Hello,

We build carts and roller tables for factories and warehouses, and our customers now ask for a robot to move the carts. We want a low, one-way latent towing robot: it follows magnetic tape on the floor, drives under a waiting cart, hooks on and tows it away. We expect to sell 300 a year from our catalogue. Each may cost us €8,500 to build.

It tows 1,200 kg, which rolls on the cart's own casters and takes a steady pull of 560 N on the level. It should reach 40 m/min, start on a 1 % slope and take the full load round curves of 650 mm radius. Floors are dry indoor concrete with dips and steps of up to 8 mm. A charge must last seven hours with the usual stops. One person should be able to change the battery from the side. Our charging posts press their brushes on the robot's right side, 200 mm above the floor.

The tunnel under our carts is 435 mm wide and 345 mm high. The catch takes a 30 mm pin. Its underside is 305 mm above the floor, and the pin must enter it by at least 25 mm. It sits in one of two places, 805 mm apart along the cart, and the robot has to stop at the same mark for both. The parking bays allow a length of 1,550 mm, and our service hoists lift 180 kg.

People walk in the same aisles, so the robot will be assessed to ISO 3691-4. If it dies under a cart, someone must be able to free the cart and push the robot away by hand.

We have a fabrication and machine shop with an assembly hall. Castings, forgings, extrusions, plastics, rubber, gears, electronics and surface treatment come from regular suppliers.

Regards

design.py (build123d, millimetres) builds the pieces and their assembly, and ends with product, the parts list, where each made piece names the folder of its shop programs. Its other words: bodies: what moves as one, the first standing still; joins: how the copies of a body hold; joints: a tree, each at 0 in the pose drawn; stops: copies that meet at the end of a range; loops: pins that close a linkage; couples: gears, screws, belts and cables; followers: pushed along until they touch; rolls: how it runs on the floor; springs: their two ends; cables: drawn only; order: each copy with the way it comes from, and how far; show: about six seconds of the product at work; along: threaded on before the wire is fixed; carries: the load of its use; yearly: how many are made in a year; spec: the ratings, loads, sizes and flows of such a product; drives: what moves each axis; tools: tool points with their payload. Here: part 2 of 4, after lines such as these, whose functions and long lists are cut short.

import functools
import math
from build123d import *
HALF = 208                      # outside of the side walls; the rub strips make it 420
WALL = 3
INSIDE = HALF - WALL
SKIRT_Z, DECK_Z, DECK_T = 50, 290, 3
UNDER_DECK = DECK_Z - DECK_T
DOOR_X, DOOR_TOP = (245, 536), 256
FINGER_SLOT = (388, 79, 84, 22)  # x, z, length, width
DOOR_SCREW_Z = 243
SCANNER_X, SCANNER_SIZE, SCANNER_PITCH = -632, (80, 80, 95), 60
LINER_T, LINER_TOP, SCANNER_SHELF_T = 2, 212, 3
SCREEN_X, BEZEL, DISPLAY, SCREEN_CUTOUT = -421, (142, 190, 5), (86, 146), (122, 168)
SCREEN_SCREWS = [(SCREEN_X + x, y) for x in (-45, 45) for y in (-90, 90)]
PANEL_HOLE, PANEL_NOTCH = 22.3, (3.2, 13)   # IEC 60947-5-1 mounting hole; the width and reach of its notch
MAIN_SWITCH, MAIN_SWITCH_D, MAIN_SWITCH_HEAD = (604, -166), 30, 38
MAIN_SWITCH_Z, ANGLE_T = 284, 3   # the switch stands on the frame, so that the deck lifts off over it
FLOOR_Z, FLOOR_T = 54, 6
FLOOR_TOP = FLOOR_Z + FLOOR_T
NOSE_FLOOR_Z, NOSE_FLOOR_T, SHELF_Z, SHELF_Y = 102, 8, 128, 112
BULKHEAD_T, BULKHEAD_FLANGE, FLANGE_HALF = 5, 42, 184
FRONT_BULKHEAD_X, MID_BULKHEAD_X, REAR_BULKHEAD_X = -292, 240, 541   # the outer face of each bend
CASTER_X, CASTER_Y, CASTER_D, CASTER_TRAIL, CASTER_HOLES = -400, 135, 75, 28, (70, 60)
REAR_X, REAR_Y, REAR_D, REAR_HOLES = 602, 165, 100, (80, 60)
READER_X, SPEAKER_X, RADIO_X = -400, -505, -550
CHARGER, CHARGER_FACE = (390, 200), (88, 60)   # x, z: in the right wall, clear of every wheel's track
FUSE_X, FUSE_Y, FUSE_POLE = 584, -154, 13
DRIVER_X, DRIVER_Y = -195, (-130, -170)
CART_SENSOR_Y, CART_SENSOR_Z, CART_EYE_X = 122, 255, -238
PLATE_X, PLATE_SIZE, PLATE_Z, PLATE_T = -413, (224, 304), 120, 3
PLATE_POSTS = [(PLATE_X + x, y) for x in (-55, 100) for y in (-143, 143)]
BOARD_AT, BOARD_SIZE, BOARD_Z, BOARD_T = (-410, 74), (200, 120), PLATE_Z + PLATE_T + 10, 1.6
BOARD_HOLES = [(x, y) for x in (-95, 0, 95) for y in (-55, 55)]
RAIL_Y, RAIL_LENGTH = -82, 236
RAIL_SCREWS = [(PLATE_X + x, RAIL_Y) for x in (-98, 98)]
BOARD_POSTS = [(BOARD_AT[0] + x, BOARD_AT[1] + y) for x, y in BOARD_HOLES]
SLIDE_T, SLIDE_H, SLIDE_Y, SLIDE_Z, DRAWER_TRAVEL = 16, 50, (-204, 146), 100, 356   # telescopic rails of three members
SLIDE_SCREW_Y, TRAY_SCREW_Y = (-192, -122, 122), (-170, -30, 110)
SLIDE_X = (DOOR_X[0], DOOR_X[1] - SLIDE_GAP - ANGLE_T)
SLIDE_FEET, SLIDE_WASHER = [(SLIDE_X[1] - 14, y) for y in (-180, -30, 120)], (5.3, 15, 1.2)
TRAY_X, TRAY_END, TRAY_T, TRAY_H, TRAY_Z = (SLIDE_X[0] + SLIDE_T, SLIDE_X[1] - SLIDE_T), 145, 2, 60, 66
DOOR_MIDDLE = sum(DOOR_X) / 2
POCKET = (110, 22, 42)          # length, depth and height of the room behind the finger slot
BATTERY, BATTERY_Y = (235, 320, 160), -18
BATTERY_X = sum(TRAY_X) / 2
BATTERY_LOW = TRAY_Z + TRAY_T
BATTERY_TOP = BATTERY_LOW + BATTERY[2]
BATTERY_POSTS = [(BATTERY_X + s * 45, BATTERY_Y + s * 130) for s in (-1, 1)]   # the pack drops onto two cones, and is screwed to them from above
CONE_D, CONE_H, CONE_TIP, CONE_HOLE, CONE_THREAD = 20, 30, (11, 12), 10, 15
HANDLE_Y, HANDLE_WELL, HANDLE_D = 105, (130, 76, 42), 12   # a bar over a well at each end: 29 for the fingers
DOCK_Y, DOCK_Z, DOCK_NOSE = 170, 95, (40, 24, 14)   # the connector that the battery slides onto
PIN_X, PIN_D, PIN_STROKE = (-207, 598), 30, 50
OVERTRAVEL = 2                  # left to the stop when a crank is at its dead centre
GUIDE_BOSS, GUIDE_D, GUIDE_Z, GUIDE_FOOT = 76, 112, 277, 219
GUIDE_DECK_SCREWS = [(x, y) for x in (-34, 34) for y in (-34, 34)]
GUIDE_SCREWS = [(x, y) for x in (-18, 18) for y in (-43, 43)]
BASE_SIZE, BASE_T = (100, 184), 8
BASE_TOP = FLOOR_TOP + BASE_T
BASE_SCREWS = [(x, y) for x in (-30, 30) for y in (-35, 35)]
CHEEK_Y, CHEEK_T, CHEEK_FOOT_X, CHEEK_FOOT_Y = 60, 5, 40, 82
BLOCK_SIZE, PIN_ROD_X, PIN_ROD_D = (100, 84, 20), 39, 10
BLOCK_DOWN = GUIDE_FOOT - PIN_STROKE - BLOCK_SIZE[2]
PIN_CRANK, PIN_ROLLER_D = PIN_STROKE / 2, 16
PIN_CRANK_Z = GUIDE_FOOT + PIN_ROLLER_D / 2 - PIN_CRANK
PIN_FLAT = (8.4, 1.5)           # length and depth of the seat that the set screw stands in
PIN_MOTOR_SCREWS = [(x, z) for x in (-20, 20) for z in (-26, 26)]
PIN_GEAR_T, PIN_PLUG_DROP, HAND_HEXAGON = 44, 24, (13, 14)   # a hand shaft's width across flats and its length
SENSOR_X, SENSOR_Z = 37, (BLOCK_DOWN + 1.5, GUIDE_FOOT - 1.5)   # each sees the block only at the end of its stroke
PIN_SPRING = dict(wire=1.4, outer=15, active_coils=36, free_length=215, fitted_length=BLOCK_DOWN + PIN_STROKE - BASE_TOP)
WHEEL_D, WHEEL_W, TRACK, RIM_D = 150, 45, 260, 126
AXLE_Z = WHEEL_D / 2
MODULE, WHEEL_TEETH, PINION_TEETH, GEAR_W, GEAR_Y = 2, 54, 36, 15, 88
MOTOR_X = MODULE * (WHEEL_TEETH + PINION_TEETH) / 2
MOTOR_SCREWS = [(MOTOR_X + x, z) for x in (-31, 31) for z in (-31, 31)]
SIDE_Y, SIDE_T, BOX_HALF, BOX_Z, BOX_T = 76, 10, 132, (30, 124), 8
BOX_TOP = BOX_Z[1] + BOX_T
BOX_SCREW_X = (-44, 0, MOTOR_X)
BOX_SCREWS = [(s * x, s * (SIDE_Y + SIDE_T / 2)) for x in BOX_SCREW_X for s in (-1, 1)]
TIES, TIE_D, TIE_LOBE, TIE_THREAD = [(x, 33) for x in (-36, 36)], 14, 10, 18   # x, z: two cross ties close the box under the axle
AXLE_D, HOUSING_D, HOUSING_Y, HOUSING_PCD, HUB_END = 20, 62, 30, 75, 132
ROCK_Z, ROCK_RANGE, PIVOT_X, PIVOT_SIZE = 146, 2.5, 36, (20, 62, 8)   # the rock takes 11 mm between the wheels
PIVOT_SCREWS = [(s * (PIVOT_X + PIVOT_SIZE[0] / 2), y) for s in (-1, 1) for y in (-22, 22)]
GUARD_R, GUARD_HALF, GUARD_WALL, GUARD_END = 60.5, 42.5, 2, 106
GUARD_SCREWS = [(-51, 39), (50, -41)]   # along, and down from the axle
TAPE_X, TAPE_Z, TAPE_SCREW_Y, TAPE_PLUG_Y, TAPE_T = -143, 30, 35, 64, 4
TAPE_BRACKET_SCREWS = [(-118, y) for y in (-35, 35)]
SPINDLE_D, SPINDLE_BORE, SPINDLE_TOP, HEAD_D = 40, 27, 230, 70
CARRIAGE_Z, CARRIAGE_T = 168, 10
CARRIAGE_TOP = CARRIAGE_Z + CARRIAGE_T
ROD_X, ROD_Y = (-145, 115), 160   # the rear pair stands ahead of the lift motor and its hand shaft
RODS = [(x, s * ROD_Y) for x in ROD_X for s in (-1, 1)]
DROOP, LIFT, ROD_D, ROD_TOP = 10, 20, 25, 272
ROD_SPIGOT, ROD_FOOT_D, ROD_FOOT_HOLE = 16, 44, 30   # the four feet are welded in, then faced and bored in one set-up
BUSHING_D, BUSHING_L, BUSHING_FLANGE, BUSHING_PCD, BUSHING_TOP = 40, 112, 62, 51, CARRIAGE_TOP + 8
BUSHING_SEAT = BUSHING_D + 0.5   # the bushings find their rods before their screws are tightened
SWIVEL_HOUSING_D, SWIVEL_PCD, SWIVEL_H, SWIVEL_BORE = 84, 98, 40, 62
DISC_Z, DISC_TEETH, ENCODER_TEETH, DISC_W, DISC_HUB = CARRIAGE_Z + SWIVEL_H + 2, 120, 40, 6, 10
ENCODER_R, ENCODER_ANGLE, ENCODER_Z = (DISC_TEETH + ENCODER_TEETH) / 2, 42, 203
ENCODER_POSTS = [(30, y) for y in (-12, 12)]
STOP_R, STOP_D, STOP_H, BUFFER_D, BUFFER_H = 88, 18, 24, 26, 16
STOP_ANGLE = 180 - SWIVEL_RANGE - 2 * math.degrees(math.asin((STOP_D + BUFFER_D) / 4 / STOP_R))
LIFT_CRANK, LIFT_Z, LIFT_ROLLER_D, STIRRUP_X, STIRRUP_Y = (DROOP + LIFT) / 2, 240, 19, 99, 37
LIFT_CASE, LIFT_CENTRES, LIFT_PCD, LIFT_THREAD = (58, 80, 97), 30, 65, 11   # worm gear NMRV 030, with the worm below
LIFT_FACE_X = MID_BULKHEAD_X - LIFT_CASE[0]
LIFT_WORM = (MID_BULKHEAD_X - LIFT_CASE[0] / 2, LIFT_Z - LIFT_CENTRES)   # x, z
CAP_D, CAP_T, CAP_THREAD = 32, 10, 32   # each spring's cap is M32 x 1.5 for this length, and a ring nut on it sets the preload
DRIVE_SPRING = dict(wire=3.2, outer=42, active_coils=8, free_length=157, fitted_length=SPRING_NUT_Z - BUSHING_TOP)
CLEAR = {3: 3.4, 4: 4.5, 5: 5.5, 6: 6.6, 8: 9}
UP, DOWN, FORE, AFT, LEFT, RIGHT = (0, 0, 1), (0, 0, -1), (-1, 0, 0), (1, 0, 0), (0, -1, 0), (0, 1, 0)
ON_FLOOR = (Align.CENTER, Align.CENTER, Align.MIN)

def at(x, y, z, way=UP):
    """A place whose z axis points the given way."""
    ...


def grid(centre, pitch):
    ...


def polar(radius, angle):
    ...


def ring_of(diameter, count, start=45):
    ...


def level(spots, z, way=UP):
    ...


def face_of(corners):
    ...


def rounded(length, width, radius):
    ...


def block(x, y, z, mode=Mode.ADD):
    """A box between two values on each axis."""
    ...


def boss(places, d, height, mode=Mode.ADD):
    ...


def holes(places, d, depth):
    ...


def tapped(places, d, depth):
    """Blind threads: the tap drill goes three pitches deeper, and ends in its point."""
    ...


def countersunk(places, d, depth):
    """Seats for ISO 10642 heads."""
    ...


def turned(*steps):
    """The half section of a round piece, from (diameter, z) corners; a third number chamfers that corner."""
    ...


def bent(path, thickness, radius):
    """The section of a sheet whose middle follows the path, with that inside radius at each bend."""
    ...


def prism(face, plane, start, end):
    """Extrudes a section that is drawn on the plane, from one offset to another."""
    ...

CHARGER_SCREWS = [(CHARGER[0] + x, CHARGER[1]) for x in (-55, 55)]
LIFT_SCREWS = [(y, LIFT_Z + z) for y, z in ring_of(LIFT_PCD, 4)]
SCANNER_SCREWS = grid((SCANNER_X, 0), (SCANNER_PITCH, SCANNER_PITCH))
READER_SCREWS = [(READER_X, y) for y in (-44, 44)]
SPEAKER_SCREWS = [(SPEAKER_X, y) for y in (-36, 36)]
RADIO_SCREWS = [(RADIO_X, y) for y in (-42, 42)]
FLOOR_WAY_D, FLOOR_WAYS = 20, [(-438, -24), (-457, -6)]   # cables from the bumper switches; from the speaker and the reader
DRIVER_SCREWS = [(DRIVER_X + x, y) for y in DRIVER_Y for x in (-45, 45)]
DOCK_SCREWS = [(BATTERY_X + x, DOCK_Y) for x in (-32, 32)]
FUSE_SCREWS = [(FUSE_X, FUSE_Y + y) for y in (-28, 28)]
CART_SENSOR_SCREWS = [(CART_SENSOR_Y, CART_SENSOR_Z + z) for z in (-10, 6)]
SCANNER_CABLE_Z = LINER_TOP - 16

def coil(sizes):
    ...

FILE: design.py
# ======== Battery drawer
def make_battery_door():
    with BuildPart() as door:
        with BuildSketch(Plane.XZ.offset(INSIDE)):
            with Locations((DOOR_MIDDLE, SKIRT_Z)):
                Rectangle(DOOR_X[1] - DOOR_X[0] - 2, DOOR_TOP - 1 - SKIRT_Z, align=(Align.CENTER, Align.MIN))
            with Locations(FINGER_SLOT[:2]):
                RectangleRounded(*FINGER_SLOT[2:], 6, mode=Mode.SUBTRACT)
            with Locations((DOOR_MIDDLE, DOOR_SCREW_Z)):
                Circle(CLEAR[6] / 2, mode=Mode.SUBTRACT)
        extrude(amount=WALL)
    return door.part


def make_battery_tray():
    a, b, low = TRAY_X[0] + TRAY_T / 2, TRAY_X[1] - TRAY_T / 2, TRAY_Z + TRAY_T / 2
    with BuildPart() as tray:
        add(prism(bent([(a, TRAY_Z + TRAY_H), (a, low), (b, low), (b, TRAY_Z + TRAY_H)], TRAY_T, TRAY_T), Plane.XZ, -TRAY_END, INSIDE))
        holes(level(BATTERY_POSTS, BATTERY_LOW), CONE_HOLE, TRAY_T)
        holes([at(TRAY_X[0], y, SLIDE_Z, FORE) for y in TRAY_SCREW_Y], CLEAR[5], TRAY_X[1] - TRAY_X[0])
    return tray.part


def make_battery_post():
    """Its cone leads the pack to its place; its spigot is plug-welded in the tray."""
    spigot = CONE_HOLE - 0.2
    with BuildPart() as post:
        revolve(turned((0, -TRAY_T), (spigot, -TRAY_T, 0.5), (spigot, 0), (CONE_D, 0), (CONE_D, CONE_H - CONE_TIP[1]), (CONE_TIP[0], CONE_H), (0, CONE_H)), Axis.Z)
        tapped([at(0, 0, CONE_H)], 6, CONE_THREAD)
    return post.part


def make_slide_angle():
    """Carries the rear rail. Its screws are tightened last, once the drawer has been run in and out."""
    x, z = SLIDE_X[1] + ANGLE_T / 2, FLOOR_TOP + ANGLE_T / 2
    with BuildPart() as angle:
        add(prism(bent([(x, SLIDE_Z + SLIDE_H / 2), (x, z), (SLIDE_X[1] - 24, z)], ANGLE_T, ANGLE_T), Plane.XZ, -SLIDE_Y[1], -SLIDE_Y[0]))
        holes([at(SLIDE_X[1], y, SLIDE_Z, FORE) for y in SLIDE_SCREW_Y], CLEAR[5], ANGLE_T)
        holes(level(SLIDE_FEET, FLOOR_TOP + ANGLE_T), 5, ANGLE_T)
    return angle.part


def make_finger_pocket():
    """Stands on the tray behind the door's slot: the fingers hook up behind the door."""
    y, low = POCKET[1] - INSIDE + TRAY_T / 2, BATTERY_LOW
    top = low + POCKET[2] + TRAY_T / 2
    with BuildPart() as pocket:
        add(prism(bent([(y, low), (y, top), (-INSIDE, top)], TRAY_T, TRAY_T), Plane.YZ, FINGER_SLOT[0] - POCKET[0] / 2, FINGER_SLOT[0] + POCKET[0] / 2))
    return pocket.part


# ======== Tow pin unit, about the pin's axis, at its heights in the robot
CHEEK_FEET = [(x, s * CHEEK_FOOT_Y) for s in (-1, 1) for x in (-CHEEK_FOOT_X, CHEEK_FOOT_X)]
PIN_RODS = [(x, 0) for x in (-PIN_ROD_X, PIN_ROD_X)]
PIN_BUSHING, WIPER = (34, 20), (38, 5)   # outside diameter and length: a plain bush at each end of the guide, and the wiper ring
PIN_BUSHING_Z = (GUIDE_FOOT, DECK_Z - WIPER[1] - PIN_BUSHING[1])
CRANK_Y, PIN_ROD_SPIGOT = CHEEK_Y - 7, 8   # the gap to the cheek takes the roller's nut
PIN_ARM = dict(hub_r=16, eye_r=9, thickness=10, bore=12, key=4, stud=6)
KEY_DEPTH = {4: (2.5, 1.8), 5: (3, 2.3), 6: (3.5, 2.8)}   # DIN 6885: in the shaft and in the hub


def make_pin_base():
    with BuildPart() as base:
        add(prism(rounded(*BASE_SIZE, 4), Plane.XY, FLOOR_TOP, BASE_TOP))
        holes(level(BASE_SCREWS + CHEEK_FEET, BASE_TOP), 6, BASE_T)
        holes(level(PIN_RODS, BASE_TOP), PIN_ROD_SPIGOT, BASE_T)
    return base.part


def make_pin_cheek():
    """One piece for both sides: the right one carries the motor, the left one the sensors."""
    middle, low, high = CHEEK_Y + CHEEK_T / 2, BASE_TOP + CHEEK_T / 2, GUIDE_Z - CHEEK_T / 2
    with BuildPart() as cheek:
        add(prism(bent([(BASE_SIZE[1] / 2, low), (middle, low), (middle, high), (31, high)], CHEEK_T, CHEEK_T), Plane.YZ, -BASE_SIZE[0] / 2, BASE_SIZE[0] / 2))
        holes(level([spot for spot in CHEEK_FEET if spot[1] > 0], BASE_TOP + CHEEK_T), CLEAR[6], CHEEK_T)
        holes(level([spot for spot in GUIDE_SCREWS if spot[1] > 0], GUIDE_Z), 5, CHEEK_T)
        holes([at(0, CHEEK_Y, PIN_CRANK_Z, LEFT)], 18, CHEEK_T)
        holes([at(SENSOR_X, CHEEK_Y, z, LEFT) for z in SENSOR_Z], 12.4, CHEEK_T)
        countersunk([at(x, CHEEK_Y, PIN_CRANK_Z + z, LEFT) for x, z in PIN_MOTOR_SCREWS], 5, CHEEK_T)
    return cheek.part


def make_pin_guide():
    lip = DECK_Z - WIPER[1]
    with BuildPart() as guide:
        revolve(turned((PIN_BUSHING[0], GUIDE_FOOT, 0.8), (46, GUIDE_FOOT, 0.8), (46, GUIDE_Z), (GUIDE_D, GUIDE_Z, 0.5), (GUIDE_D, UNDER_DECK, 0.5), (GUIDE_BOSS, UNDER_DECK), (GUIDE_BOSS, DECK_Z, 1),
                       (WIPER[0], DECK_Z, 0.5), (WIPER[0], lip), (PIN_BUSHING[0], lip, 0.6)), Axis.Z)
        countersunk(level(GUIDE_SCREWS, UNDER_DECK), 5, UNDER_DECK - GUIDE_Z)
        holes(level(GUIDE_DECK_SCREWS, UNDER_DECK), 4, UNDER_DECK - GUIDE_Z)
        with Locations(*level(PIN_RODS, GUIDE_Z)):
            add(round_part((0, 0), (10.2, 0), (10.2, 5.5), (0, 5.5 + 0.3 * 10.2)), mode=Mode.SUBTRACT)
    return guide.part


def make_pin_rod():
    """Bright bar: it guides a spring, and keeps the block from turning."""
    with BuildPart() as rod:
        revolve(turned((0, FLOOR_TOP + 0.5), (PIN_ROD_SPIGOT - 0.05, FLOOR_TOP + 0.5, 0.6), (PIN_ROD_SPIGOT - 0.05, BASE_TOP), (PIN_ROD_D, BASE_TOP), (PIN_ROD_D, GUIDE_Z + 4.5, 0.8), (0, GUIDE_Z + 4.5)), Axis.Z)
    return rod.part


def make_pin_block():
    with BuildPart() as slider:
        with BuildSketch():
            RectangleRounded(*BLOCK_SIZE[:2], 4)
        extrude(amount=BLOCK_SIZE[2])
        holes([at(0, 0, BLOCK_SIZE[2])], PIN_D + 0.03, BLOCK_SIZE[2])
        holes(level(PIN_RODS, BLOCK_SIZE[2]), 10.5, BLOCK_SIZE[2])
        holes([at(0, -BLOCK_SIZE[1] / 2, BLOCK_SIZE[2] / 2, LEFT)], 8, BLOCK_SIZE[1] / 2)
    return slider.part


PIN_FLAT_Z = BLOCK_DOWN + BLOCK_SIZE[2] / 2


def make_tow_pin():
    with BuildPart() as pin:
        revolve(turned((0, BASE_TOP + OVERTRAVEL), (PIN_D, BASE_TOP + OVERTRAVEL, 1), (PIN_D, DECK_Z, 2), (0, DECK_Z)), Axis.Z)
        block((-PIN_D / 2, PIN_D / 2), (-PIN_D / 2, PIN_FLAT[1] - PIN_D / 2), (PIN_FLAT_Z - PIN_FLAT[0] / 2, PIN_FLAT_Z + PIN_FLAT[0] / 2), Mode.SUBTRACT)
    return pin.part


def make_pin_spring():
    return coil(PIN_SPRING)


PIN_SPRING_DOWN = dict(PIN_SPRING, fitted_length=PIN_SPRING["fitted_length"] - PIN_STROKE)


def make_pin_spring_down():
    return coil(PIN_SPRING_DOWN)


def hub_keyway(bore, width, low, high, way=1):
    block((0, way * (bore / 2 + KEY_DEPTH[width][1])), (-width / 2, width / 2), (low, high), Mode.SUBTRACT)


def crank(throw, hub_r, eye_r, thickness, bore, key, stud):
    """Two circles and their tangents. The roller's stud goes through the eye at +x; keyway and set screw lie opposite."""
    lean = math.degrees(math.acos((hub_r - eye_r) / throw))
    a, b, flip = Vector(polar(hub_r, lean)), Vector(throw, 0) + Vector(polar(eye_r, lean)), lambda v: Vector(v.X, -v.Y)
    with BuildPart() as arm:
        with BuildSketch():
            with BuildLine():
                ThreePointArc(a, (-hub_r, 0), flip(a))
                Line(flip(a), flip(b))
                ThreePointArc(flip(b), (throw + eye_r, 0), b)
                Line(b, a)
            make_face()
        extrude(amount=thickness, dir=UP)
        holes([at(0, 0, thickness)], bore, thickness)
        holes([at(throw, 0, thickness)], stud, thickness)
        hub_keyway(bore, key, 0, thickness, -1)
        holes([at(-hub_r, 0, thickness / 2, FORE)], 4, hub_r - bore / 2 + 2)
    return arm.part


def make_pin_crank():
    return crank(PIN_CRANK, **PIN_ARM)


# ======== Drive unit, about the swivel axis; round pieces on the axle have their y as z
SIDE_OUT = SIDE_Y + SIDE_T
WHEEL_Y = (TRACK - WHEEL_W) / 2, (TRACK + WHEEL_W) / 2
WHEEL_BEARING, SWIVEL_BEARING = (20, 47, 14), (40, 68, 15)   # 6204 and 6008
SEAT_FIT, BUSH_FIT = 0.025, 0.04   # N7 for the outer rings; the bronze bushes come s7
WHEEL_KEY, SPINDLE_KEY = (6, 32, GEAR_Y + 19), (5, 11, DISC_Z + 4)   # DIN 6885 A: width, length, middle
HEAD_Z = ROCK_Z - 12.5, ROCK_Z + 14
HEAD_FLAT = PIVOT_X - 2


def teeth(module, count, backlash):
    """An involute wheel of 20 degrees, with a tooth on +x; the rounds that the hob leaves in the roots are left out"""
    pitch = module * count / 2
    base, root, tip = pitch * math.cos(math.radians(20)), pitch - 1.25 * module, pitch + module
    involute = lambda r: math.tan(a := math.acos(min(1, base / r))) - a
    half = lambda r: math.degrees((math.pi * module / 2 - backlash) / (2 * pitch) + involute(pitch) - involute(r))
    edges = []
    for k in range(count):
        middle, step = 360 * k / count, 360 / count
        rising, falling = ([polar(r, middle + s * half(r)) for r in (root, (root + tip) / 2, tip)] for s in (-1, 1))
        edges += [Edge.make_three_point_arc(*rising), Edge.make_three_point_arc(rising[2], polar(tip, middle), falling[2]), Edge.make_three_point_arc(*falling[::-1]),
                  Edge.make_three_point_arc(falling[0], polar(root, middle + step / 2), polar(root, middle + step - half(root)))]
    return Face(Wire(edges))


def key_shape(shaft_d, key, mode=Mode.ADD):
    width, length, middle = key
    floor = shaft_d / 2 - KEY_DEPTH[width][0]
    with BuildSketch() as outline:
        with Locations((0, middle)):
            SlotOverall(length, width, rotation=90)
    add(prism(outline.sketch.face(), Plane.YZ, floor, floor + width), mode=mode)


def make_drive_side():
    with BuildPart() as side:
        with BuildSketch(Plane.XZ.offset(-SIDE_OUT)) as outline:
            with Locations((0, BOX_Z[0])):
                Rectangle(2 * BOX_HALF, BOX_Z[1] - BOX_Z[0], align=(Align.CENTER, Align.MIN))
            fillet(outline.vertices().group_by(Axis.Y)[0], 8)
            with Locations((0, AXLE_Z)):   # a lobe closes the back of the gear guard
                Circle(GUARD_R)
            with Locations(*TIES):
                Circle(TIE_LOBE)
            Rectangle(2 * BOX_HALF, BOX_Z[1], align=(Align.CENTER, Align.MIN), mode=Mode.INTERSECT)
        extrude(amount=SIDE_T)
        face = lambda spots: [at(x, SIDE_OUT, AXLE_Z + z, RIGHT) for x, z in spots]
        for spots, d in (([(0, 0)], HOUSING_D), ([(MOTOR_X, 0)], 50), ([(-MOTOR_X, 0)], 60), (ring_of(HOUSING_PCD, 4), 5), ([(x, -down) for x, down in GUARD_SCREWS], 4), (MOTOR_SCREWS, CLEAR[6])):
            holes(face(spots), d, SIDE_T)
        countersunk([at(x, SIDE_OUT, z, RIGHT) for x, z in TIES], 6, SIDE_T)
        tapped([at(x, SIDE_Y + SIDE_T / 2, BOX_Z[1]) for x in BOX_SCREW_X], 5, 10)
    return side.part


def make_cross_tie():
    """A bump of twice the load pulls each with 320 N, and leaves the screws of the top no moment."""
    with BuildPart() as tie:
        revolve(turned((0, -SIDE_Y), (TIE_D, -SIDE_Y, 0.5), (TIE_D, SIDE_Y, 0.5), (0, SIDE_Y)), Axis.Z)
        tapped([at(0, 0, SIDE_Y), at(0, 0, -SIDE_Y, DOWN)], 6, TIE_THREAD)
    return tie.part


def guard_outline(inset):
    with BuildSketch() as outline:
        Circle(GUARD_R - inset)
        RectangleRounded(MOTOR_X + GUARD_HALF - inset, 2 * (GUARD_HALF - inset), 16 - inset, align=(Align.MIN, Align.CENTER))
    return outline.sketch.face()


def make_gear_guard():
    """Keeps fingers and floor dirt out of the greased teeth."""
    with BuildPart() as guard:
        add(prism(guard_outline(0), Plane.XY, SIDE_OUT, GUARD_END))
        add(prism(guard_outline(GUARD_WALL), Plane.XY, SIDE_OUT, GUARD_END - 1.5), mode=Mode.SUBTRACT)
        boss(level(GUARD_SCREWS, SIDE_OUT), 11, GUARD_END - SIDE_OUT)
        holes(level(GUARD_SCREWS, GUARD_END), CLEAR[4], GUARD_END - SIDE_OUT)
        holes(level(GUARD_SCREWS, GUARD_END), 8, 6)
        holes([at(0, 0, GUARD_END)], 43, 2)
        holes([at(MOTOR_X, 0, GUARD_END)], 27, 2)
        block((-GUARD_R, GUARD_R), (-GUARD_R - 1, AXLE_Z - BOX_Z[1] + 0.5), (SIDE_OUT, GEAR_Y - 0.5), Mode.SUBTRACT)   # clears the drive top
    return guard.part


def make_drive_top():
    with BuildPart() as top:
        add(prism(rounded(2 * BOX_HALF, 2 * (GEAR_Y - 1), 5), Plane.XY, BOX_Z[1], BOX_TOP))
        for spots, d in (([(0, 0)], 44), (BOX_SCREWS, CLEAR[5]), (PIVOT_SCREWS, 6), (TAPE_BRACKET_SCREWS, 5)):
            holes(level(spots, BOX_TOP), d, BOX_T)
        countersunk([at(-STOP_R, 0, BOX_Z[1], DOWN)], 8, BOX_T)
    return top.part


def make_pivot_block():
    """Drawn flat: x across the robot, y up from the rock axis."""
    foot = BOX_TOP - ROCK_Z
    with BuildPart() as pivot:
        with BuildSketch() as outline:
            Circle(14)
            with Locations((0, foot)):
                Rectangle(28, -foot, align=(Align.CENTER, Align.MIN))
                Rectangle(*PIVOT_SIZE[1:], align=(Align.CENTER, Align.MIN))
            fillet([v for v in outline.vertices() if abs(v.Y - foot - PIVOT_SIZE[2]) < 0.1], 2)
        extrude(amount=PIVOT_SIZE[0])
        holes([at(0, 0, PIVOT_SIZE[0])], 16, PIVOT_SIZE[0])
        holes([at(y, foot + PIVOT_SIZE[2], PIVOT_SIZE[0] / 2, RIGHT) for x, y in PIVOT_SCREWS[:2]], CLEAR[6], PIVOT_SIZE[2])
    return pivot.part


TAPE_CABLE_Z = BOX_Z[1] - 4.5


def make_tape_bracket():
    """Aluminium: steel behind the sensor would bend the tape's field."""
    x, z = TAPE_X + TAPE_T / 2, BOX_TOP + TAPE_T / 2
    with BuildPart() as bracket:
        add(prism(bent([(x, TAPE_Z + 2), (x, z), (-108, z)], TAPE_T, 6), Plane.XZ, -50, 50))
        holes(level(TAPE_BRACKET_SCREWS, BOX_TOP + TAPE_T), CLEAR[5], TAPE_T)
        holes([at(TAPE_X, y, TAPE_Z + 15, FORE) for y in (-TAPE_SCREW_Y, TAPE_SCREW_Y)], CLEAR[4], TAPE_T)
    return bracket.part


def make_wheel_housing():
    bore, width, flange = WHEEL_BEARING[1] - SEAT_FIT, WHEEL_BEARING[2], SIDE_Y - 8
    with BuildPart() as housing:
        revolve(turned((bore, HOUSING_Y, 0.6), (HOUSING_D, HOUSING_Y, 1), (HOUSING_D, flange), (88, flange, 0.5), (88, SIDE_Y, 0.5), (HOUSING_D - 0.04, SIDE_Y), (HOUSING_D - 0.04, SIDE_OUT, 1),
                       (bore, SIDE_OUT, 0.6), (bore, SIDE_OUT - width), (41, SIDE_OUT - width), (41, HOUSING_Y + width), (bore, HOUSING_Y + width)), Axis.Z)
        holes(level(ring_of(HOUSING_PCD, 4), SIDE_Y), CLEAR[5], 8)
    return housing.part


AXLE_END, AXLE_THREAD = HUB_END - 0.5, 16   # the shaft ends inside the hub, so that the wheel comes off within the frame


def make_wheel_shaft():
    with BuildPart() as shaft:
        revolve(turned((0, HOUSING_Y - 6), (27, HOUSING_Y - 6, 1), (27, HOUSING_Y), (AXLE_D, HOUSING_Y), (AXLE_D, AXLE_END, 0.8), (0, AXLE_END)), Axis.Z)
        tapped([at(0, 0, AXLE_END)], 8, AXLE_THREAD)
        key_shape(AXLE_D, WHEEL_KEY, Mode.SUBTRACT)
    return shaft.part


def sleeve(bore, outside, length, edge=0.3):
    with BuildPart() as ring:
        revolve(turned((bore, 0, edge), (outside, 0, edge), (outside, length, edge), (bore, length, edge)), Axis.Z)
    return ring.part


def make_wheel_spacer():
    return sleeve(AXLE_D + 0.2, 27, SIDE_OUT - HOUSING_Y - 2 * WHEEL_BEARING[2])


def make_swivel_spacer():
    """Its collar keeps it central in the housing until the spindle comes, and touches no outer ring."""
    bore, length, collar = SPINDLE_D + 0.4, SWIVEL_H - 2 * SWIVEL_BEARING[2], SWIVEL_BORE - 0.8
    with BuildPart() as ring:
        revolve(turned((bore, 0, 1), (48, 0), (48, 2), (collar, 2, 0.3), (collar, length - 2, 0.3), (48, length - 2), (48, length), (bore, length, 1)), Axis.Z)
    return ring.part


DRIVE_BACKLASH, ENCODER_BACKLASH = 0.1, 0.06


def spur_gear(count, bore, key):
    with BuildPart() as gear:
        add(prism(teeth(MODULE, count, DRIVE_BACKLASH), Plane.XY, 0, GEAR_W))
        revolve(turned((0, 0), (bore + 1.2, 0), (bore, 0.6), (bore, GEAR_W - 0.6), (bore + 1.2, GEAR_W), (0, GEAR_W)), Axis.Z, mode=Mode.SUBTRACT)
        hub_keyway(bore, key, 0, GEAR_W)
    return gear.part


def make_wheel_gear():
    return spur_gear(WHEEL_TEETH, AXLE_D + 0.03, 6)


def make_pinion():
    return spur_gear(PINION_TEETH, 16, 5)


def make_wheel_hub():
    start = GEAR_Y + GEAR_W
    with BuildPart() as hub:
        revolve(turned((AXLE_D + 0.03, start, 0.6), (40, start, 0.5), (40, WHEEL_Y[0]), (RIM_D, WHEEL_Y[0]), (RIM_D, WHEEL_Y[1]), (RIM_D - 16, WHEEL_Y[1], 1), (RIM_D - 16, HUB_END, 3), (AXLE_D + 0.03, HUB_END, 0.6)), Axis.Z)
        hub_keyway(AXLE_D + 0.03, 6, start, HUB_END)
        holes(level(ring_of(72, 6, 30), HUB_END), 20, HUB_END - WHEEL_Y[0])
    return hub.part


def make_tyre():
    """Solid rubber of 75 Shore A, vulcanised onto the hub: it grips a dry floor with about 0.8."""
    with BuildPart() as tyre:
        revolve(turned((RIM_D, WHEEL_Y[0]), (WHEEL_D, WHEEL_Y[0]), (WHEEL_D, WHEEL_Y[1]), (RIM_D, WHEEL_Y[1])), Axis.Z)
        fillet([e for e in tyre.edges().filter_by(GeomType.CIRCLE) if e.radius > WHEEL_D / 2 - 1], 4)
    return tyre.part


def make_spindle():
    """Hollow for the cables; its head carries the rock axis, its top is M40 x 1.5. The shank is g6, a sliding fit in the bearings."""
    shank = SPINDLE_D - 0.02
    with BuildPart() as spindle:
        revolve(turned((SPINDLE_BORE, HEAD_Z[0], 1.5), (HEAD_D, HEAD_Z[0], 0.5), (HEAD_D, HEAD_Z[1], 1), (48, HEAD_Z[1]), (48, CARRIAGE_Z), (shank, CARRIAGE_Z), (shank, SPINDLE_TOP + 1, 1.2), (SPINDLE_BORE, SPINDLE_TOP + 1, 1.5)), Axis.Z)
        for s in (-1, 1):
            block((s * HEAD_FLAT, s * HEAD_D), (-20, 20), HEAD_Z, Mode.SUBTRACT)
            holes([at(s * HEAD_FLAT, 0, ROCK_Z, (s, 0, 0))], 10, HEAD_FLAT - 8)
        key_shape(SPINDLE_D, SPINDLE_KEY, Mode.SUBTRACT)
    return spindle.part

def make_swivel_housing():
    bore, width, top = SWIVEL_BEARING[1] - SEAT_FIT, SWIVEL_BEARING[2], CARRIAGE_Z + SWIVEL_H
    with BuildPart() as housing:
        revolve(turned((bore, CARRIAGE_Z, 0.8), (SWIVEL_HOUSING_D - 0.04, CARRIAGE_Z, 1), (SWIVEL_HOUSING_D - 0.04, CARRIAGE_TOP), (112, CARRIAGE_TOP, 0.5), (112, CARRIAGE_TOP + 8, 0.5), (SWIVEL_HOUSING_D, CARRIAGE_TOP + 8),
                       (SWIVEL_HOUSING_D, top, 1), (bore, top, 0.8), (bore, top - width), (SWIVEL_BORE, top - width), (SWIVEL_BORE, CARRIAGE_Z + width), (bore, CARRIAGE_Z + width)), Axis.Z)
        holes(level(ring_of(SWIVEL_PCD, 6, 15), CARRIAGE_TOP + 8), CLEAR[6], 8)
    return housing.part


def make_angle_disc():
    with BuildPart() as disc:
        add(prism(teeth(1, DISC_TEETH, ENCODER_BACKLASH), Plane.XY, 0, DISC_W))
        boss([at(0, 0, -2)], 49, DISC_HUB + 2)
        holes([at(0, 0, DISC_HUB)], SPINDLE_D + 0.04, DISC_HUB + 2)
        hub_keyway(SPINDLE_D, 5, -2, DISC_HUB)
    return disc.part


def make_encoder_pinion():
    with BuildPart() as pinion:
        add(prism(teeth(1, ENCODER_TEETH, ENCODER_BACKLASH), Plane.XY, 0, DISC_W))
        boss([at(0, 0, DISC_W)], 18, 8)
        holes([at(0, 0, DISC_W + 8)], 6, DISC_W + 8)
        holes([at(9, 0, DISC_W + 4, AFT)], 3, 8)
    return pinion.part


ENCODER_SCREWS = ring_of(26, 3, 0)


def make_encoder_plate():
    with BuildPart() as plate:
        add(Pos(9, 0) * prism(rounded(58, 40, 6), Plane.XY, 0, 3))
        for spots, d in (([(0, 0)], 15.2), (ENCODER_SCREWS, CLEAR[3]), (ENCODER_POSTS, CLEAR[4])):
            holes(level(spots, 3), d, 3)
    return plate.part


def make_stop_post():
    """One on the drive box, in a rubber sleeve, and two under the carriage: they end the swivel."""
    with BuildPart() as post:
        revolve(turned((0, 0), (STOP_D, 0, 0.5), (STOP_D, STOP_H, 1), (0, STOP_H)), Axis.Z)
        tapped([at(0, 0, 0, DOWN)], 8, 15)
    return post.part


STOPS = [polar(STOP_R, s * STOP_ANGLE) for s in (-1, 1)]
BUSHING_SCREWS = [(x + dx, y + dy) for x, y in RODS for dx, dy in ring_of(BUSHING_PCD, 4)]
STIRRUP_T = 15
STIRRUP_SCREWS = [(STIRRUP_X + STIRRUP_T / 2, y) for y in (-STIRRUP_Y, STIRRUP_Y)]
ON_ENCODER = Rot(0, 0, ENCODER_ANGLE) * Pos(ENCODER_R, 0)
ENCODER_FEET = [tuple((ON_ENCODER * Pos(x, y)).position)[:2] for x, y in ENCODER_POSTS]


def make_carriage():
    (front, rear), y, arm, waist = ROD_X, ROD_Y + 31, 33, 122
    half = [(waist, 118), (rear + arm, 146), (rear + arm, y), (rear - arm, y), (50, 112), (-50, 112), (front + 43, y), (front - arm, y), (front - arm, 132), (-waist, 70)]
    with BuildPart() as carriage:
        with BuildSketch(Plane.XY.offset(CARRIAGE_Z)) as outline:
            add(face_of(half + [(a, -b) for a, b in half[::-1]]))
            fillet(outline.vertices(), 15)
        extrude(amount=CARRIAGE_T, dir=UP)
        for spots, d in (([(0, 0)], SWIVEL_HOUSING_D), (RODS, BUSHING_SEAT), (ring_of(SWIVEL_PCD, 6, 15), 6), (BUSHING_SCREWS, 5), (ENCODER_FEET, 4), (STOPS, CLEAR[8])):
            holes(level(spots, CARRIAGE_TOP), d, CARRIAGE_T)
        countersunk(level(STIRRUP_SCREWS, CARRIAGE_Z, DOWN), 8, CARRIAGE_T)
    return carriage.part


ROD_FOOT_Z = BUSHING_TOP - BUSHING_L - DROOP


def make_guide_rod():
    """Its spigot finds the bore in its foot; its shoulder stands it upright."""
    spigot, low = ROD_SPIGOT - 0.02, FLOOR_Z + 0.5
    with BuildPart() as rod:
        revolve(turned((0, low), (spigot, low, 0.6), (spigot, ROD_FOOT_Z), (ROD_D, ROD_FOOT_Z), (ROD_D, ROD_TOP, 1), (0, ROD_TOP)), Axis.Z)
        tapped([at(0, 0, ROD_TOP), at(0, 0, low, DOWN)], 8, 20)
    return rod.part


def make_rod_foot():
    """A pad in the floor: it seats the rod, and stops the carriage at the bottom."""
    neck = ROD_FOOT_HOLE - 0.4
    with BuildPart() as foot:
        revolve(turned((ROD_SPIGOT, FLOOR_Z), (neck, FLOOR_Z, 0.5), (neck, FLOOR_TOP), (ROD_FOOT_D, FLOOR_TOP), (ROD_FOOT_D, ROD_FOOT_Z), (ROD_SPIGOT, ROD_FOOT_Z, 0.5)), Axis.Z)
    return foot.part


def make_spring_cap():
    """Carries the spring's nut; its sleeve guides the spring, and stops the carriage at the top."""
    low = BUSHING_TOP + LIFT + OVERTRAVEL
    with BuildPart() as cap:
        revolve(turned((ROD_D + 0.5, low, 0.6), (CAP_D, low, 0.6), (CAP_D, ROD_TOP + CAP_T, 1.2), (9, ROD_TOP + CAP_T), (9, ROD_TOP), (ROD_D + 0.5, ROD_TOP)), Axis.Z)
        countersunk([at(0, 0, ROD_TOP + CAP_T)], 8, CAP_T)
    return cap.part


def make_drive_spring():
    return coil(DRIVE_SPRING)


STIRRUP_H = LIFT_Z - (LIFT - LIFT_CRANK) + LIFT_ROLLER_D / 2 - CARRIAGE_TOP   # to the face that the roller lifts


def make_lift_stirrup():
    """Drawn flat: x across the robot, y up from the carriage."""
    with BuildPart() as stirrup:
        with BuildSketch() as outline:
            Rectangle(2 * STIRRUP_Y + 18, STIRRUP_H + 14, align=(Align.CENTER, Align.MIN))
            fillet(outline.vertices().group_by(Axis.Y)[-1], 10)
            RectangleRounded(2 * STIRRUP_Y - 18, 2 * STIRRUP_H, 7, mode=Mode.SUBTRACT)
        extrude(amount=STIRRUP_T)
        tapped([at(x, 0, STIRRUP_T / 2, LEFT) for x in (-STIRRUP_Y, STIRRUP_Y)], 8, 17)
    return stirrup.part


LIFT_ARM, LIFT_GAP = dict(hub_r=18, eye_r=11, thickness=12, bore=14, key=5, stud=8), 9   # the gap to the motor takes the roller's nut


def make_lift_crank():
    return crank(LIFT_CRANK, **LIFT_ARM)


# ======== Electrics that the maker makes
def make_electrics_plate():
    with BuildPart() as plate:
        add(Pos(PLATE_X, 0) * prism(rounded(*PLATE_SIZE, 8), Plane.XY, PLATE_Z, PLATE_Z + PLATE_T))
        for spots, d in ((PLATE_POSTS, CLEAR[4]), (RAIL_SCREWS, CLEAR[4]), (BOARD_POSTS, 3), (FLOOR_WAYS, FLOOR_WAY_D)):
            holes(level(spots, PLATE_Z + PLATE_T), d, PLATE_T)
    return plate.part


def make_controller_board():
    with BuildPart() as board:
        add(prism(rounded(*BOARD_SIZE, 3), Plane.XY, 0, BOARD_T))
        holes(level(BOARD_HOLES, BOARD_T), 3.2, BOARD_T)
    return board.part


# The board's sockets, in two rows from the nose backward; those of the motors and of the scanner's field inputs lie between the rows.
SOCKET_ROWS = {45: ["right nose lamp", "right tail lamp", "left tail lamp", "rear pin down", "rear pin up", "swivel encoder", "tape sensor", "cart sensor", "selector", "start button", "reset button", "battery"],
               -45: ["supply", "scanner", "radio", "left nose lamp", "speaker", "reader", "relays", "screen", "front pin down", "front pin up", "left driver", "right driver"]}
SOCKETS = {**{name: (-88 + 16 * k, y) for y, row in SOCKET_ROWS.items() for k, name in enumerate(row)},
           **{name: (41 + 22 * k, 10) for k, name in enumerate(("rear pin motor", "lift motor", "front pin motor"))}, "motor loop": (63, -18), "scanner fields": (-62, 14)}


# ======== Bought parts
HEADS = {"ISO4762": {3: (5.5, 3), 4: (7, 4), 5: (8.5, 5), 6: (10, 6), 8: (13, 8)}, "ISO7380": {3: (5.7, 1.65), 4: (7.6, 2.2), 5: (9.5, 2.75), 6: (10.5, 3.3)}}
HEX_KEY = {3: 2.5, 4: 3, 5: 4, 6: 5, 8: 6}


def hexagon(flats, low, high, mode=Mode.ADD):
    add(prism(face_of(ring_of(flats / math.cos(math.pi / 6), 6, 0)), Plane.XY, low, high), mode=mode)


@functools.cache
def screw(standard, d, length):
    if standard == "ISO10642":
        top, head = 0, [(d, -0.62 * d), (2.24 * d, 0)]
    elif standard == "ISO4026":
        top, head = 0, [(d, 0)]
    else:
        across, top = HEADS[standard][d]
        head = [(d, 0), (across, 0), (across, top, 0.1 * d)] if standard == "ISO4762" else [(d, 0), (across, 0), (across, 0.15 * top), (0.85 * across, 0.55 * top), (0.55 * across, top)]
    with BuildPart() as part:
        revolve(turned((0, -length), (d, -length, 0.1 * d), *head, (0, top)), Axis.Z)
        hexagon(HEX_KEY[d] * {"ISO4762": 1, "ISO4026": 0.62}.get(standard, 0.8), top - 0.4 * d, top, Mode.SUBTRACT)
    return part.part


def nut(d, flats, height, collar=0.0):
    with BuildPart() as part:
        hexagon(flats, 0, height)
        if collar:
            boss([at(0, 0, height)], 0.9 * flats, collar)
        holes([at(0, 0, height + collar)], d, height + collar)
    return part.part


def ring_nut(d, outside, height):
    """With four slots for a hook spanner."""
    with BuildPart() as part:
        revolve(turned((d, 0), (outside, 0, 0.5), (outside, height, 1.5), (d, height)), Axis.Z)
        with PolarLocations(outside / 2, 4):
            Box(4, 5, height, align=ON_FLOOR, mode=Mode.SUBTRACT)
    return part.part


def tube(bore, outside, length):
    with BuildPart() as part:
        revolve(turned((bore, 0), (outside, 0), (outside, length), (bore, length)), Axis.Z)
    return part.part


def round_part(*steps):
    with BuildPart() as part:
        revolve(turned(*steps), Axis.Z)
    return part.part


def standoff(d, length):
    """Hexagon spacer, with a stud below and a thread above."""
    with BuildPart() as part:
        hexagon(d + 3 if d > 3 else 5.5, 0, length)
        boss([at(0, 0, 0, DOWN)], d, d + 1)
        holes([at(0, 0, length)], d, 7)
    return part.part


def parallel_key(shaft_d, key):
    with BuildPart() as part:
        key_shape(shaft_d, key)
    return part.part


def grommet(hole, sheet=BULKHEAD_T, lip=2):
    """One of its lips is pushed through the sheet."""
    near, far = hole + 2 * lip, hole + 4
    return round_part((hole - 8, -2), (near, -2, 0.8), (near, 0), (hole, 0), (hole, sheet), (far, sheet), (far, sheet + 2, 0.8), (hole - 8, sheet + 2))


def blanking_plug(hole, sheet):
    return round_part((0, -2), (hole + 4, -2, 0.8), (hole + 4, 0), (hole, 0), (hole, sheet), (hole + 2, sheet), (hole + 2, sheet + 2, 0.8), (0, sheet + 2))


def drive_motor():
    """Gearhead, motor, and the cap over brake and encoder, along the axle's direction."""
    with BuildPart() as motor:
        add(prism(rounded(80, 80, 6), Plane.XY, SIDE_Y - 55, SIDE_Y))
        add(prism(rounded(80, 80, 18), Plane.XY, SIDE_Y - 135, SIDE_Y - 55))
        revolve(turned((0, SIDE_Y - 180), (56, SIDE_Y - 180, 3), (56, SIDE_Y - 135), (0, SIDE_Y - 135)), Axis.Z)
        boss([at(0, 0, SIDE_Y)], 49.96, 4)
        boss([at(-40, 0, 0, FORE)], 16, 5)
        boss([at(-40, 0, -16, FORE)], 11, 5)
        holes([at(0, 0, SIDE_Y + 4)], 22.2, 20)
        holes([at(x - MOTOR_X, y, SIDE_Y) for x, y in MOTOR_SCREWS], 6, 14)
    return motor.part


def drive_motor_shaft():
    end = GEAR_Y + GEAR_W - 0.5
    with BuildPart() as shaft:
        revolve(turned((0, SIDE_Y - 15.9), (22, SIDE_Y - 15.9), (22, GEAR_Y), (15.98, GEAR_Y), (15.98, end, 0.5), (0, end)), Axis.Z)
        key_shape(16, (5, 13, GEAR_Y + GEAR_W / 2))
        holes([at(0, 0, end)], 6, 16)
    return shaft.part


def pin_motor():
    """Gear motor with a worm, a spur stage and two cam switches; z is its shaft, y is up.
    Pushed in, the hexagon on its back frees the output from the gears, and half a turn lowers the pin of a dead robot."""
    with BuildPart() as motor:
        add(prism(rounded(64, 76, 8), Plane.XY, -PIN_GEAR_T, 0))
        boss([at(0, -38, -23, LEFT)], 45, 84)
        boss([at(0, -PIN_PLUG_DROP, -PIN_GEAR_T, DOWN)], 12, 3)
        hexagon(HAND_HEXAGON[0], -PIN_GEAR_T - HAND_HEXAGON[1], -PIN_GEAR_T)
        holes([at(0, 0, 0)], PIN_ARM["bore"] + 0.1, 15.1)
        holes(level(PIN_MOTOR_SCREWS, 0), 5, 11)
    return motor.part


def key_top(arm):
    return arm["bore"] / 2 - KEY_DEPTH[arm["key"]][0] + arm["key"]


def keyed_shaft(arm, behind):
    """A worm motor's shaft with its key, from behind the crank to the crank's face."""
    with BuildPart() as shaft:
        boss([at(0, 0, -behind)], arm["bore"] - 0.02, behind + arm["thickness"])
        block((-key_top(arm), 0), (-arm["key"] / 2, arm["key"] / 2), (0.5, arm["thickness"] - 0.5))
    return shaft.part


LIFT_PLUG = (LIFT_WORM[0], LIFT_CASE[1] / 2 + 5, LIFT_Z + 4)


def lift_motor():
    """Worm gear motor with two cam switches, in place. Thirty turns of the worm's hexagon, with 1 N m, lift the wheels of a dead robot."""
    (x, z), (width, height) = LIFT_WORM, LIFT_CASE[1:]
    with BuildPart() as motor:
        add(Pos(0, 0, LIFT_Z + (width - height) / 2) * prism(rounded(width, height, 8), Plane.YZ, LIFT_FACE_X, MID_BULKHEAD_X))
        boss([at(x, -width / 2, z, LEFT)], 44, 15)
        boss([at(x, -width / 2 - 15, z, LEFT)], 52, 75)
        add(at(x, width / 2, z, RIGHT) * prism(face_of(ring_of(HAND_HEXAGON[0] / math.cos(math.pi / 6), 6, 0)), Plane.XY, 0, HAND_HEXAGON[1]))
        boss([at(*LIFT_PLUG, LEFT)], 14, 5)
        holes([at(LIFT_FACE_X, 0, LIFT_Z, FORE)], LIFT_ARM["bore"] + 0.1, 20.1)
        holes([at(MID_BULKHEAD_X, y, z, AFT) for y, z in LIFT_SCREWS], 6, LIFT_THREAD)
    return motor.part


def cam_follower(outside, stud, length):
    """The stud points to -z."""
    with BuildPart() as roller:
        revolve(turned((0, -length), (stud, -length), (stud, 0), (stud + 5, 0), (stud + 5, 1), (outside, 1, 0.3), (outside, 12, 0.3), (0, 12)), Axis.Z)
        hexagon(3, 9, 12, Mode.SUBTRACT)
    return roller.part


def ball_bushing():
    with BuildPart() as bushing:
        boss([at(0, 0, BUSHING_TOP - BUSHING_L)], BUSHING_D - 0.02, BUSHING_L)
        boss([at(0, 0, CARRIAGE_TOP)], BUSHING_FLANGE, BUSHING_TOP - CARRIAGE_TOP)
        holes([at(0, 0, BUSHING_TOP)], ROD_D + 0.04, BUSHING_L)
        holes(level(ring_of(BUSHING_PCD, 4), BUSHING_TOP), CLEAR[5], BUSHING_TOP - CARRIAGE_TOP)
        holes(level(ring_of(BUSHING_PCD, 4), BUSHING_TOP), 9, 5.1)
    return bushing.part


def encoder():
    with BuildPart() as body:
        revolve(turned((0, -22), (36, -22, 1), (36, 0), (15, 0), (15, 2.5), (6.1, 2.5), (6.1, -8.1), (0, -8.1)), Axis.Z)
        boss([at(0, 17, -11, RIGHT)], 9, 5)
        holes(level(ENCODER_SCREWS, 0), 3, 6)
    return body.part


def caster_plate():
    with BuildPart() as plate:
        add(prism(rounded(CASTER_HOLES[0] + 20, CASTER_HOLES[1] + 20, 8), Plane.XY, NOSE_FLOOR_Z - 4, NOSE_FLOOR_Z))
        boss([at(0, 0, NOSE_FLOOR_Z - 12)], 62, 8)
        holes([at(0, 0, NOSE_FLOOR_Z - 12, DOWN)], 30.1, 6)
        holes(level(grid((0, 0), CASTER_HOLES), NOSE_FLOOR_Z), CLEAR[6], 4)
    return plate.part


def fork_legs(top, x, axle_z, width):
    leg = face_of([(-26, top), (26, top), (x + 13, axle_z), (x + 8, axle_z - 12), (x - 8, axle_z - 12), (x - 13, axle_z)])
    for start in (-width / 2 - 4, width / 2 + 1):
        add(prism(leg, Plane.XZ, start, start + 3))
    boss([at(x, -width / 2 - 4, axle_z, RIGHT)], 12, width + 8)


def caster_fork():
    crown = NOSE_FLOOR_Z - 12.05
    with BuildPart() as fork:
        boss([at(0, 0, crown - 6)], 66, 6)
        boss([at(0, 0, crown)], 30, 6)
        fork_legs(crown - 3, CASTER_TRAIL, CASTER_D / 2, 32)
    return fork.part


def rear_fork():
    with BuildPart() as fork:
        add(prism(rounded(REAR_HOLES[0] + 20, REAR_HOLES[1] + 18, 8), Plane.XY, SHELF_Z - 4, SHELF_Z))
        fork_legs(SHELF_Z - 2, 0, REAR_D / 2, 36)
        holes(level(grid((0, 0), REAR_HOLES), SHELF_Z), CLEAR[6], 4)
    return fork.part


def idle_wheel(d, width):
    side = lambda s: [(12.1, s * (width / 2 + 0.8)), (28, s * (width / 2 + 0.8)), (30, s * (width / 2 - 5)), (d - 24, s * (width / 2 - 5)), (d - 22, s * width / 2), (d, s * width / 2, 3)]
    return round_part(*side(-1), *side(1)[::-1])


def eared_box(size, ears, ear_t=3):
    """A case on z = 0, with a flange for M4 screws at the given spots."""
    reach = [max(size[k], *[2 * abs(spot[k]) + 10 for spot in ears]) for k in (0, 1)]
    add(prism(rounded(*size[:2], 3), Plane.XY, 0, size[2]))
    add(prism(rounded(*reach, 3), Plane.XY, 0, ear_t))
    holes(level(ears, ear_t), CLEAR[4], ear_t)


def about(spots, centre):
    return [(x - centre[0], y - centre[1]) for x, y in spots]


DRIVER_H, DRIVER_PORTS = 104, {"supply": -30, "bus": -18, "safety": -6, "speed": 6, "encoder": 18, "motor": 30}


def motor_driver():
    with BuildPart() as driver:
        eared_box((76, 34, DRIVER_H - 6), about(DRIVER_SCREWS[:2], (DRIVER_X, DRIVER_Y[0])))
        for x in DRIVER_PORTS.values():
            block((x - 5, x + 5), (-7, 7), (DRIVER_H - 6, DRIVER_H))
        for x in range(-30, 31, 10):
            block((x - 3, x + 3), (11, 17), (8, DRIVER_H - 6), Mode.SUBTRACT)
    return driver.part


def reader():
    with BuildPart() as case:
        eared_box((52, 76, 40), about(READER_SCREWS, (READER_X, 0)))
        boss([at(-26, 6, 24, FORE)], 12, 6)
    return case.part


def speaker():
    with BuildPart() as case:
        add(prism(rounded(20, 84, 6), Plane.XY, 0, 3))
        revolve(turned((0, 0), (62, 0), (62, 32, 2), (54, 32), (20, 24), (0, 26)), Axis.Z)
        boss([at(29, 6, 18, AFT)], 8, 5)
        holes(level(about(SPEAKER_SCREWS, (SPEAKER_X, 0)), 3), CLEAR[4], 3)
    return case.part


def radio():
    with BuildPart() as case:
        eared_box((30, 72, 26), about(RADIO_SCREWS, (RADIO_X, 0)))
        boss([at(0, -24, 26)], 9, 100)
        boss([at(0, 24, 26)], 11, 4)
    return case.part


def fuse_holder():
    with BuildPart() as case:
        eared_box((26, 46, 26), about(FUSE_SCREWS, (FUSE_X, FUSE_Y)))
        boss(level([(0, -FUSE_POLE), (0, FUSE_POLE)], 26), 13, 4)
    return case.part


CHARGER_PLUG = (BATTERY_X - 12, INSIDE - 16, CHARGER[1] - CHARGER_FACE[1] / 2 - 6)


def charging_shoe():
    """Looks out through the right wall: two copper plates for the charger's brushes."""
    with BuildPart() as shoe:
        for size, radius, span in (((CHARGER_FACE[0] + 40, CHARGER_FACE[1] + 10), 4, (-INSIDE, 8 - INSIDE)), (CHARGER_FACE, 4, (-HALF, 24 - INSIDE))):
            add(Pos(CHARGER[0], 0, CHARGER[1]) * prism(rounded(*size, radius), Plane.XZ, *span))
        for z in (-16, 16):
            block((CHARGER[0] - 40, CHARGER[0] + 40), (HALF, HALF + 1), (CHARGER[1] + z - 10, CHARGER[1] + z + 10))
        boss([at(*CHARGER_PLUG)], 14, 7)
        holes([at(x, INSIDE, z, RIGHT) for x, z in CHARGER_SCREWS], 4, 8)
    return shoe.part


def scanner():
    """At its height, head down, with the gland of its moulded-on leads."""
    neck, low = LINER_TOP - 50, LINER_TOP - SCANNER_SIZE[2]
    with BuildPart() as case:
        add(prism(rounded(*SCANNER_SIZE[:2], 10), Plane.XY, neck, LINER_TOP))
        revolve(turned((0, neck), (66, neck), (76, low + 10), (78, low + 10), (78, low, 2), (0, low)), Axis.Z)
        boss([at(SCANNER_SIZE[0] / 2, 0, SCANNER_CABLE_Z, AFT)], 11.5, 12)
        holes(level(about(SCANNER_SCREWS, (SCANNER_X, 0)), LINER_TOP), 5, 9)
    return case.part


def tape_sensor():
    with BuildPart() as case:
        block((TAPE_X - 24, TAPE_X), (-82, 82), (TAPE_Z, TAPE_Z + 26))
        fillet(case.edges().filter_by(Axis.Y).group_by(Axis.X)[0], 3)
        boss([at(TAPE_X - 17, TAPE_PLUG_Y, TAPE_Z + 26)], 10, 5)
        holes([at(TAPE_X, y, TAPE_Z + 15, AFT) for y in (-TAPE_SCREW_Y, TAPE_SCREW_Y)], CLEAR[4], 24)
    return case.part


def cart_sensor():
    back = FRONT_BULKHEAD_X + BULKHEAD_T
    with BuildPart() as case:
        block((back, CART_EYE_X + 10), (CART_SENSOR_Y - 10, CART_SENSOR_Y + 10), (CART_SENSOR_Z - 18, CART_SENSOR_Z + 16))
        boss([at(CART_EYE_X, CART_SENSOR_Y, CART_SENSOR_Z + 16)], 13, 12)
        holes([at(back, y, z, FORE) for y, z in CART_SENSOR_SCREWS], 4, 9)
    return case.part


SLIDE_WEB, SLIDE_PLAY, SLIDE_LUG = 3, 0.1, (10, 6)
SLIDE_LUGS = [(-165, 8), (100, -8)]   # y, z: the stop of the outer member and that of the inner one; each runs in a slot of the middle one


def slide_channel(back, half, reach):
    """One member of a telescopic rail: x runs from the bulkhead to the tray. Its balls are left out"""
    web = back + math.copysign(SLIDE_WEB, reach - back)
    side = [(back, half), (reach, half), (reach, half - SLIDE_WEB), (web, half - SLIDE_WEB)]
    add(prism(face_of(side + [(x, -z) for x, z in side[::-1]]), Plane.XZ, -SLIDE_Y[1], -SLIDE_Y[0]))


def slide_lug(k, x, run=0.0, play=0.0, mode=Mode.ADD):
    (y, z), (length, height) = SLIDE_LUGS[k], SLIDE_LUG
    block(x, (y - length / 2 + min(run, 0), y + length / 2 + max(run, 0)), (z - height / 2 - play, z + height / 2 + play), mode)


def drawer_slide():
    with BuildPart() as member:
        slide_channel(0, SLIDE_H / 2, 12)
        slide_lug(0, (SLIDE_WEB, 2 * SLIDE_WEB))
        holes([at(0, y, 0, FORE) for y in SLIDE_SCREW_Y], 5, SLIDE_WEB)
    return member.part


def slide_runner():
    with BuildPart() as member:
        slide_channel(SLIDE_WEB + SLIDE_PLAY, SLIDE_H / 2 - SLIDE_WEB - SLIDE_PLAY, 13)
        for k, way in enumerate((1, -1)):
            slide_lug(k, (0, SLIDE_T), way * DRAWER_TRAVEL / 2, 0.5, Mode.SUBTRACT)
    return member.part


def slide_carrier():
    with BuildPart() as member:
        slide_channel(SLIDE_T, SLIDE_H / 2 - 2 * (SLIDE_WEB + SLIDE_PLAY), 2 * (SLIDE_WEB + SLIDE_PLAY))
        slide_lug(1, (SLIDE_WEB + 0.5, SLIDE_T))
        holes([at(SLIDE_T, y, 0, AFT) for y in TRAY_SCREW_Y], 5, SLIDE_WEB)
    return member.part


BATTERY_BACK, DOCK_TOP = BATTERY_Y + BATTERY[1] / 2, DOCK_Z + 20


def dock_nose(play, mode=Mode.ADD):
    add(Pos(BATTERY_X, 0, DOCK_Z) * prism(rounded(DOCK_NOSE[0] + 2 * play, DOCK_NOSE[1] + 2 * play, 4), Plane.XZ, -DOCK_Y, DOCK_NOSE[2] + play - BATTERY_BACK), mode=mode)


def battery_connector():
    """Its floating nose finds the socket in the battery's back as the drawer shuts."""
    with BuildPart() as dock:
        with Locations((BATTERY_X, DOCK_Y, FLOOR_TOP)):
            add(prism(rounded(48, 40, 3), Plane.XY, 0, DOCK_TOP - FLOOR_TOP))
            add(prism(rounded(76, 40, 3), Plane.XY, 0, 3))
        dock_nose(0)
        holes(level(DOCK_SCREWS, FLOOR_TOP + 3), CLEAR[4], 3)
    return dock.part


WELL_Z = BATTERY_TOP - HANDLE_WELL[2]


def battery():
    """Two tubes run through its case, from the handles' wells to the sockets for the tray's cones."""
    with BuildPart() as pack:
        add(Pos(BATTERY_X, BATTERY_Y) * prism(rounded(*BATTERY[:2], 8), Plane.XY, BATTERY_LOW, BATTERY_TOP))
        for y in (BATTERY_Y - HANDLE_Y, BATTERY_Y + HANDLE_Y):
            add(Pos(BATTERY_X, y) * prism(rounded(*HANDLE_WELL[:2], 10), Plane.XY, WELL_Z, BATTERY_TOP), mode=Mode.SUBTRACT)
            boss([at(BATTERY_X - HANDLE_WELL[0] / 2, y, BATTERY_TOP - 1 - HANDLE_D / 2, AFT)], HANDLE_D, HANDLE_WELL[0])
        dock_nose(0.3, Mode.SUBTRACT)
        with Locations(*level(BATTERY_POSTS, BATTERY_LOW)):
            add(round_part((0, 0), (CONE_D + 11, 0), (CONE_D + 1, 7), (CONE_D + 1, CONE_H + 1), (0, CONE_H + 1)), mode=Mode.SUBTRACT)
        holes(level(BATTERY_POSTS, WELL_Z), CLEAR[6], WELL_Z - BATTERY_LOW)
    return pack.part


RAIL_TOP = PLATE_Z + PLATE_T + 7.5
# Middle and width along the rail, length across it, and height over it, as catalogued (DDR-240, PNOZ s). The tall units stand ahead of the screen and behind it.
SWITCHGEAR = {"Converter": (-503, 40, 125, 113.5), "Terminal block": (-461, 30, 84, 70), "Contactor": (-423, 45, 85, 101), "Second contactor": (-377.5, 45, 85, 101),
              "Safety relay": (-343.5, 22.5, 99, 120), "Scanner relay": (-320.5, 22.5, 99, 120)}
END_CLAMP_X, END_CLAMP_W = (-526.5, -479.5, -305.5), 7   # the middle one keeps air beside the converter


def din_rail():
    """EN 60715 top hat, 35 x 7.5."""
    right = [(13.5, -7.5), (13.5, -1), (17.5, -1), (17.5, 0), (12.5, 0), (12.5, -6.5)]
    with BuildPart() as rail:
        add(prism(face_of(right + [(-y, z) for y, z in right[::-1]]), Plane.YZ, -RAIL_LENGTH / 2, RAIL_LENGTH / 2))
        holes(level(about(RAIL_SCREWS, (PLATE_X, RAIL_Y)), -6.5), CLEAR[4], 1)
    return rail.part


def rail_case(width, *outline):
    """A case that clips over the rail's flanges."""
    right = [(17.5, 0), (17.5, -1), (15.5, -1), (15.5, -4), *outline]
    with BuildPart() as module:
        add(prism(face_of(right + [(-y, z) for y, z in right[::-1]]), Plane.YZ, -width / 2, width / 2))
    return module.part


def rail_module(name):
    """Its wires go into both end faces; their screws are on the shoulders."""
    width, length, height = SWITCHGEAR[name][1:]
    return rail_case(width, (length / 2, -4), (length / 2, height - 14), (length / 2 - 10, height - 14), (length / 2 - 10, height))


def end_clamp():
    return rail_case(END_CLAMP_W, (25, -4), (25, 20), (15, 30))


SCREEN_DEPTH = 34


def touchscreen():
    with BuildPart() as case:
        add(prism(rounded(*BEZEL[:2], 4), Plane.XY, 0, BEZEL[2]))
        chamfer(case.edges().group_by(Axis.Z)[-1], 1)
        add(prism(rounded(SCREEN_CUTOUT[0] - 2, SCREEN_CUTOUT[1] - 2, 3), Plane.XY, -SCREEN_DEPTH, 0))
        add(prism(rounded(*DISPLAY, 1), Plane.XY, BEZEL[2] - 2, BEZEL[2]), mode=Mode.SUBTRACT)
        holes(level(about(SCREEN_SCREWS, (SCREEN_X, 0)), 0, DOWN), 3, BEZEL[2] - 0.4)
    return case.part


def display():
    with BuildPart() as glass:
        add(prism(rounded(*DISPLAY, 1), Plane.XY, BEZEL[2] - 2, BEZEL[2] - 0.6))
    return glass.part


BUTTON_DEPTH = 36


def barrel(d, depth):
    """What a panel device has below its panel: a thread, then its contacts."""
    return [(0, -depth), (d - 1.5, -depth, 1), (d - 1.5, -14), (d, -14), (d, 0)]


def mushroom_button():
    """Latched 4 down, 8 of its rim still stand above the cup. A lug in the cup's notch takes the twist that frees it."""
    with BuildPart() as button:
        revolve(turned(*barrel(22, BUTTON_DEPTH), (29, 0), (29, 10), (18, 10), (18, 16), (38, 16), (38, 26, 0.6), (20, 27), (0, 27)), Axis.Z)
        block((0, PANEL_NOTCH[1] - 0.2), (0.1 - PANEL_NOTCH[0] / 2, PANEL_NOTCH[0] / 2 - 0.1), (-2.5, 0))
    return button.part


def selector():
    with BuildPart() as switch:
        revolve(turned(*barrel(22, BUTTON_DEPTH), (28, 0), (28, 4, 1), (0, 4)), Axis.Z)
        add(prism(rounded(22, 7, 3), Plane.XY, 4, 10))
    return switch.part


def main_switch():
    with BuildPart() as switch:
        revolve(turned(*barrel(MAIN_SWITCH_D, 50), (MAIN_SWITCH_HEAD, 0), (MAIN_SWITCH_HEAD, 7.5, 1), (22, 7.5), (22, 3), (0, 3)), Axis.Z)
        add(prism(rounded(20, 5, 2), Plane.XY, 3, 7))
    return switch.part


SWITCH_NOSE = 14   # the threaded bush of a bumper switch
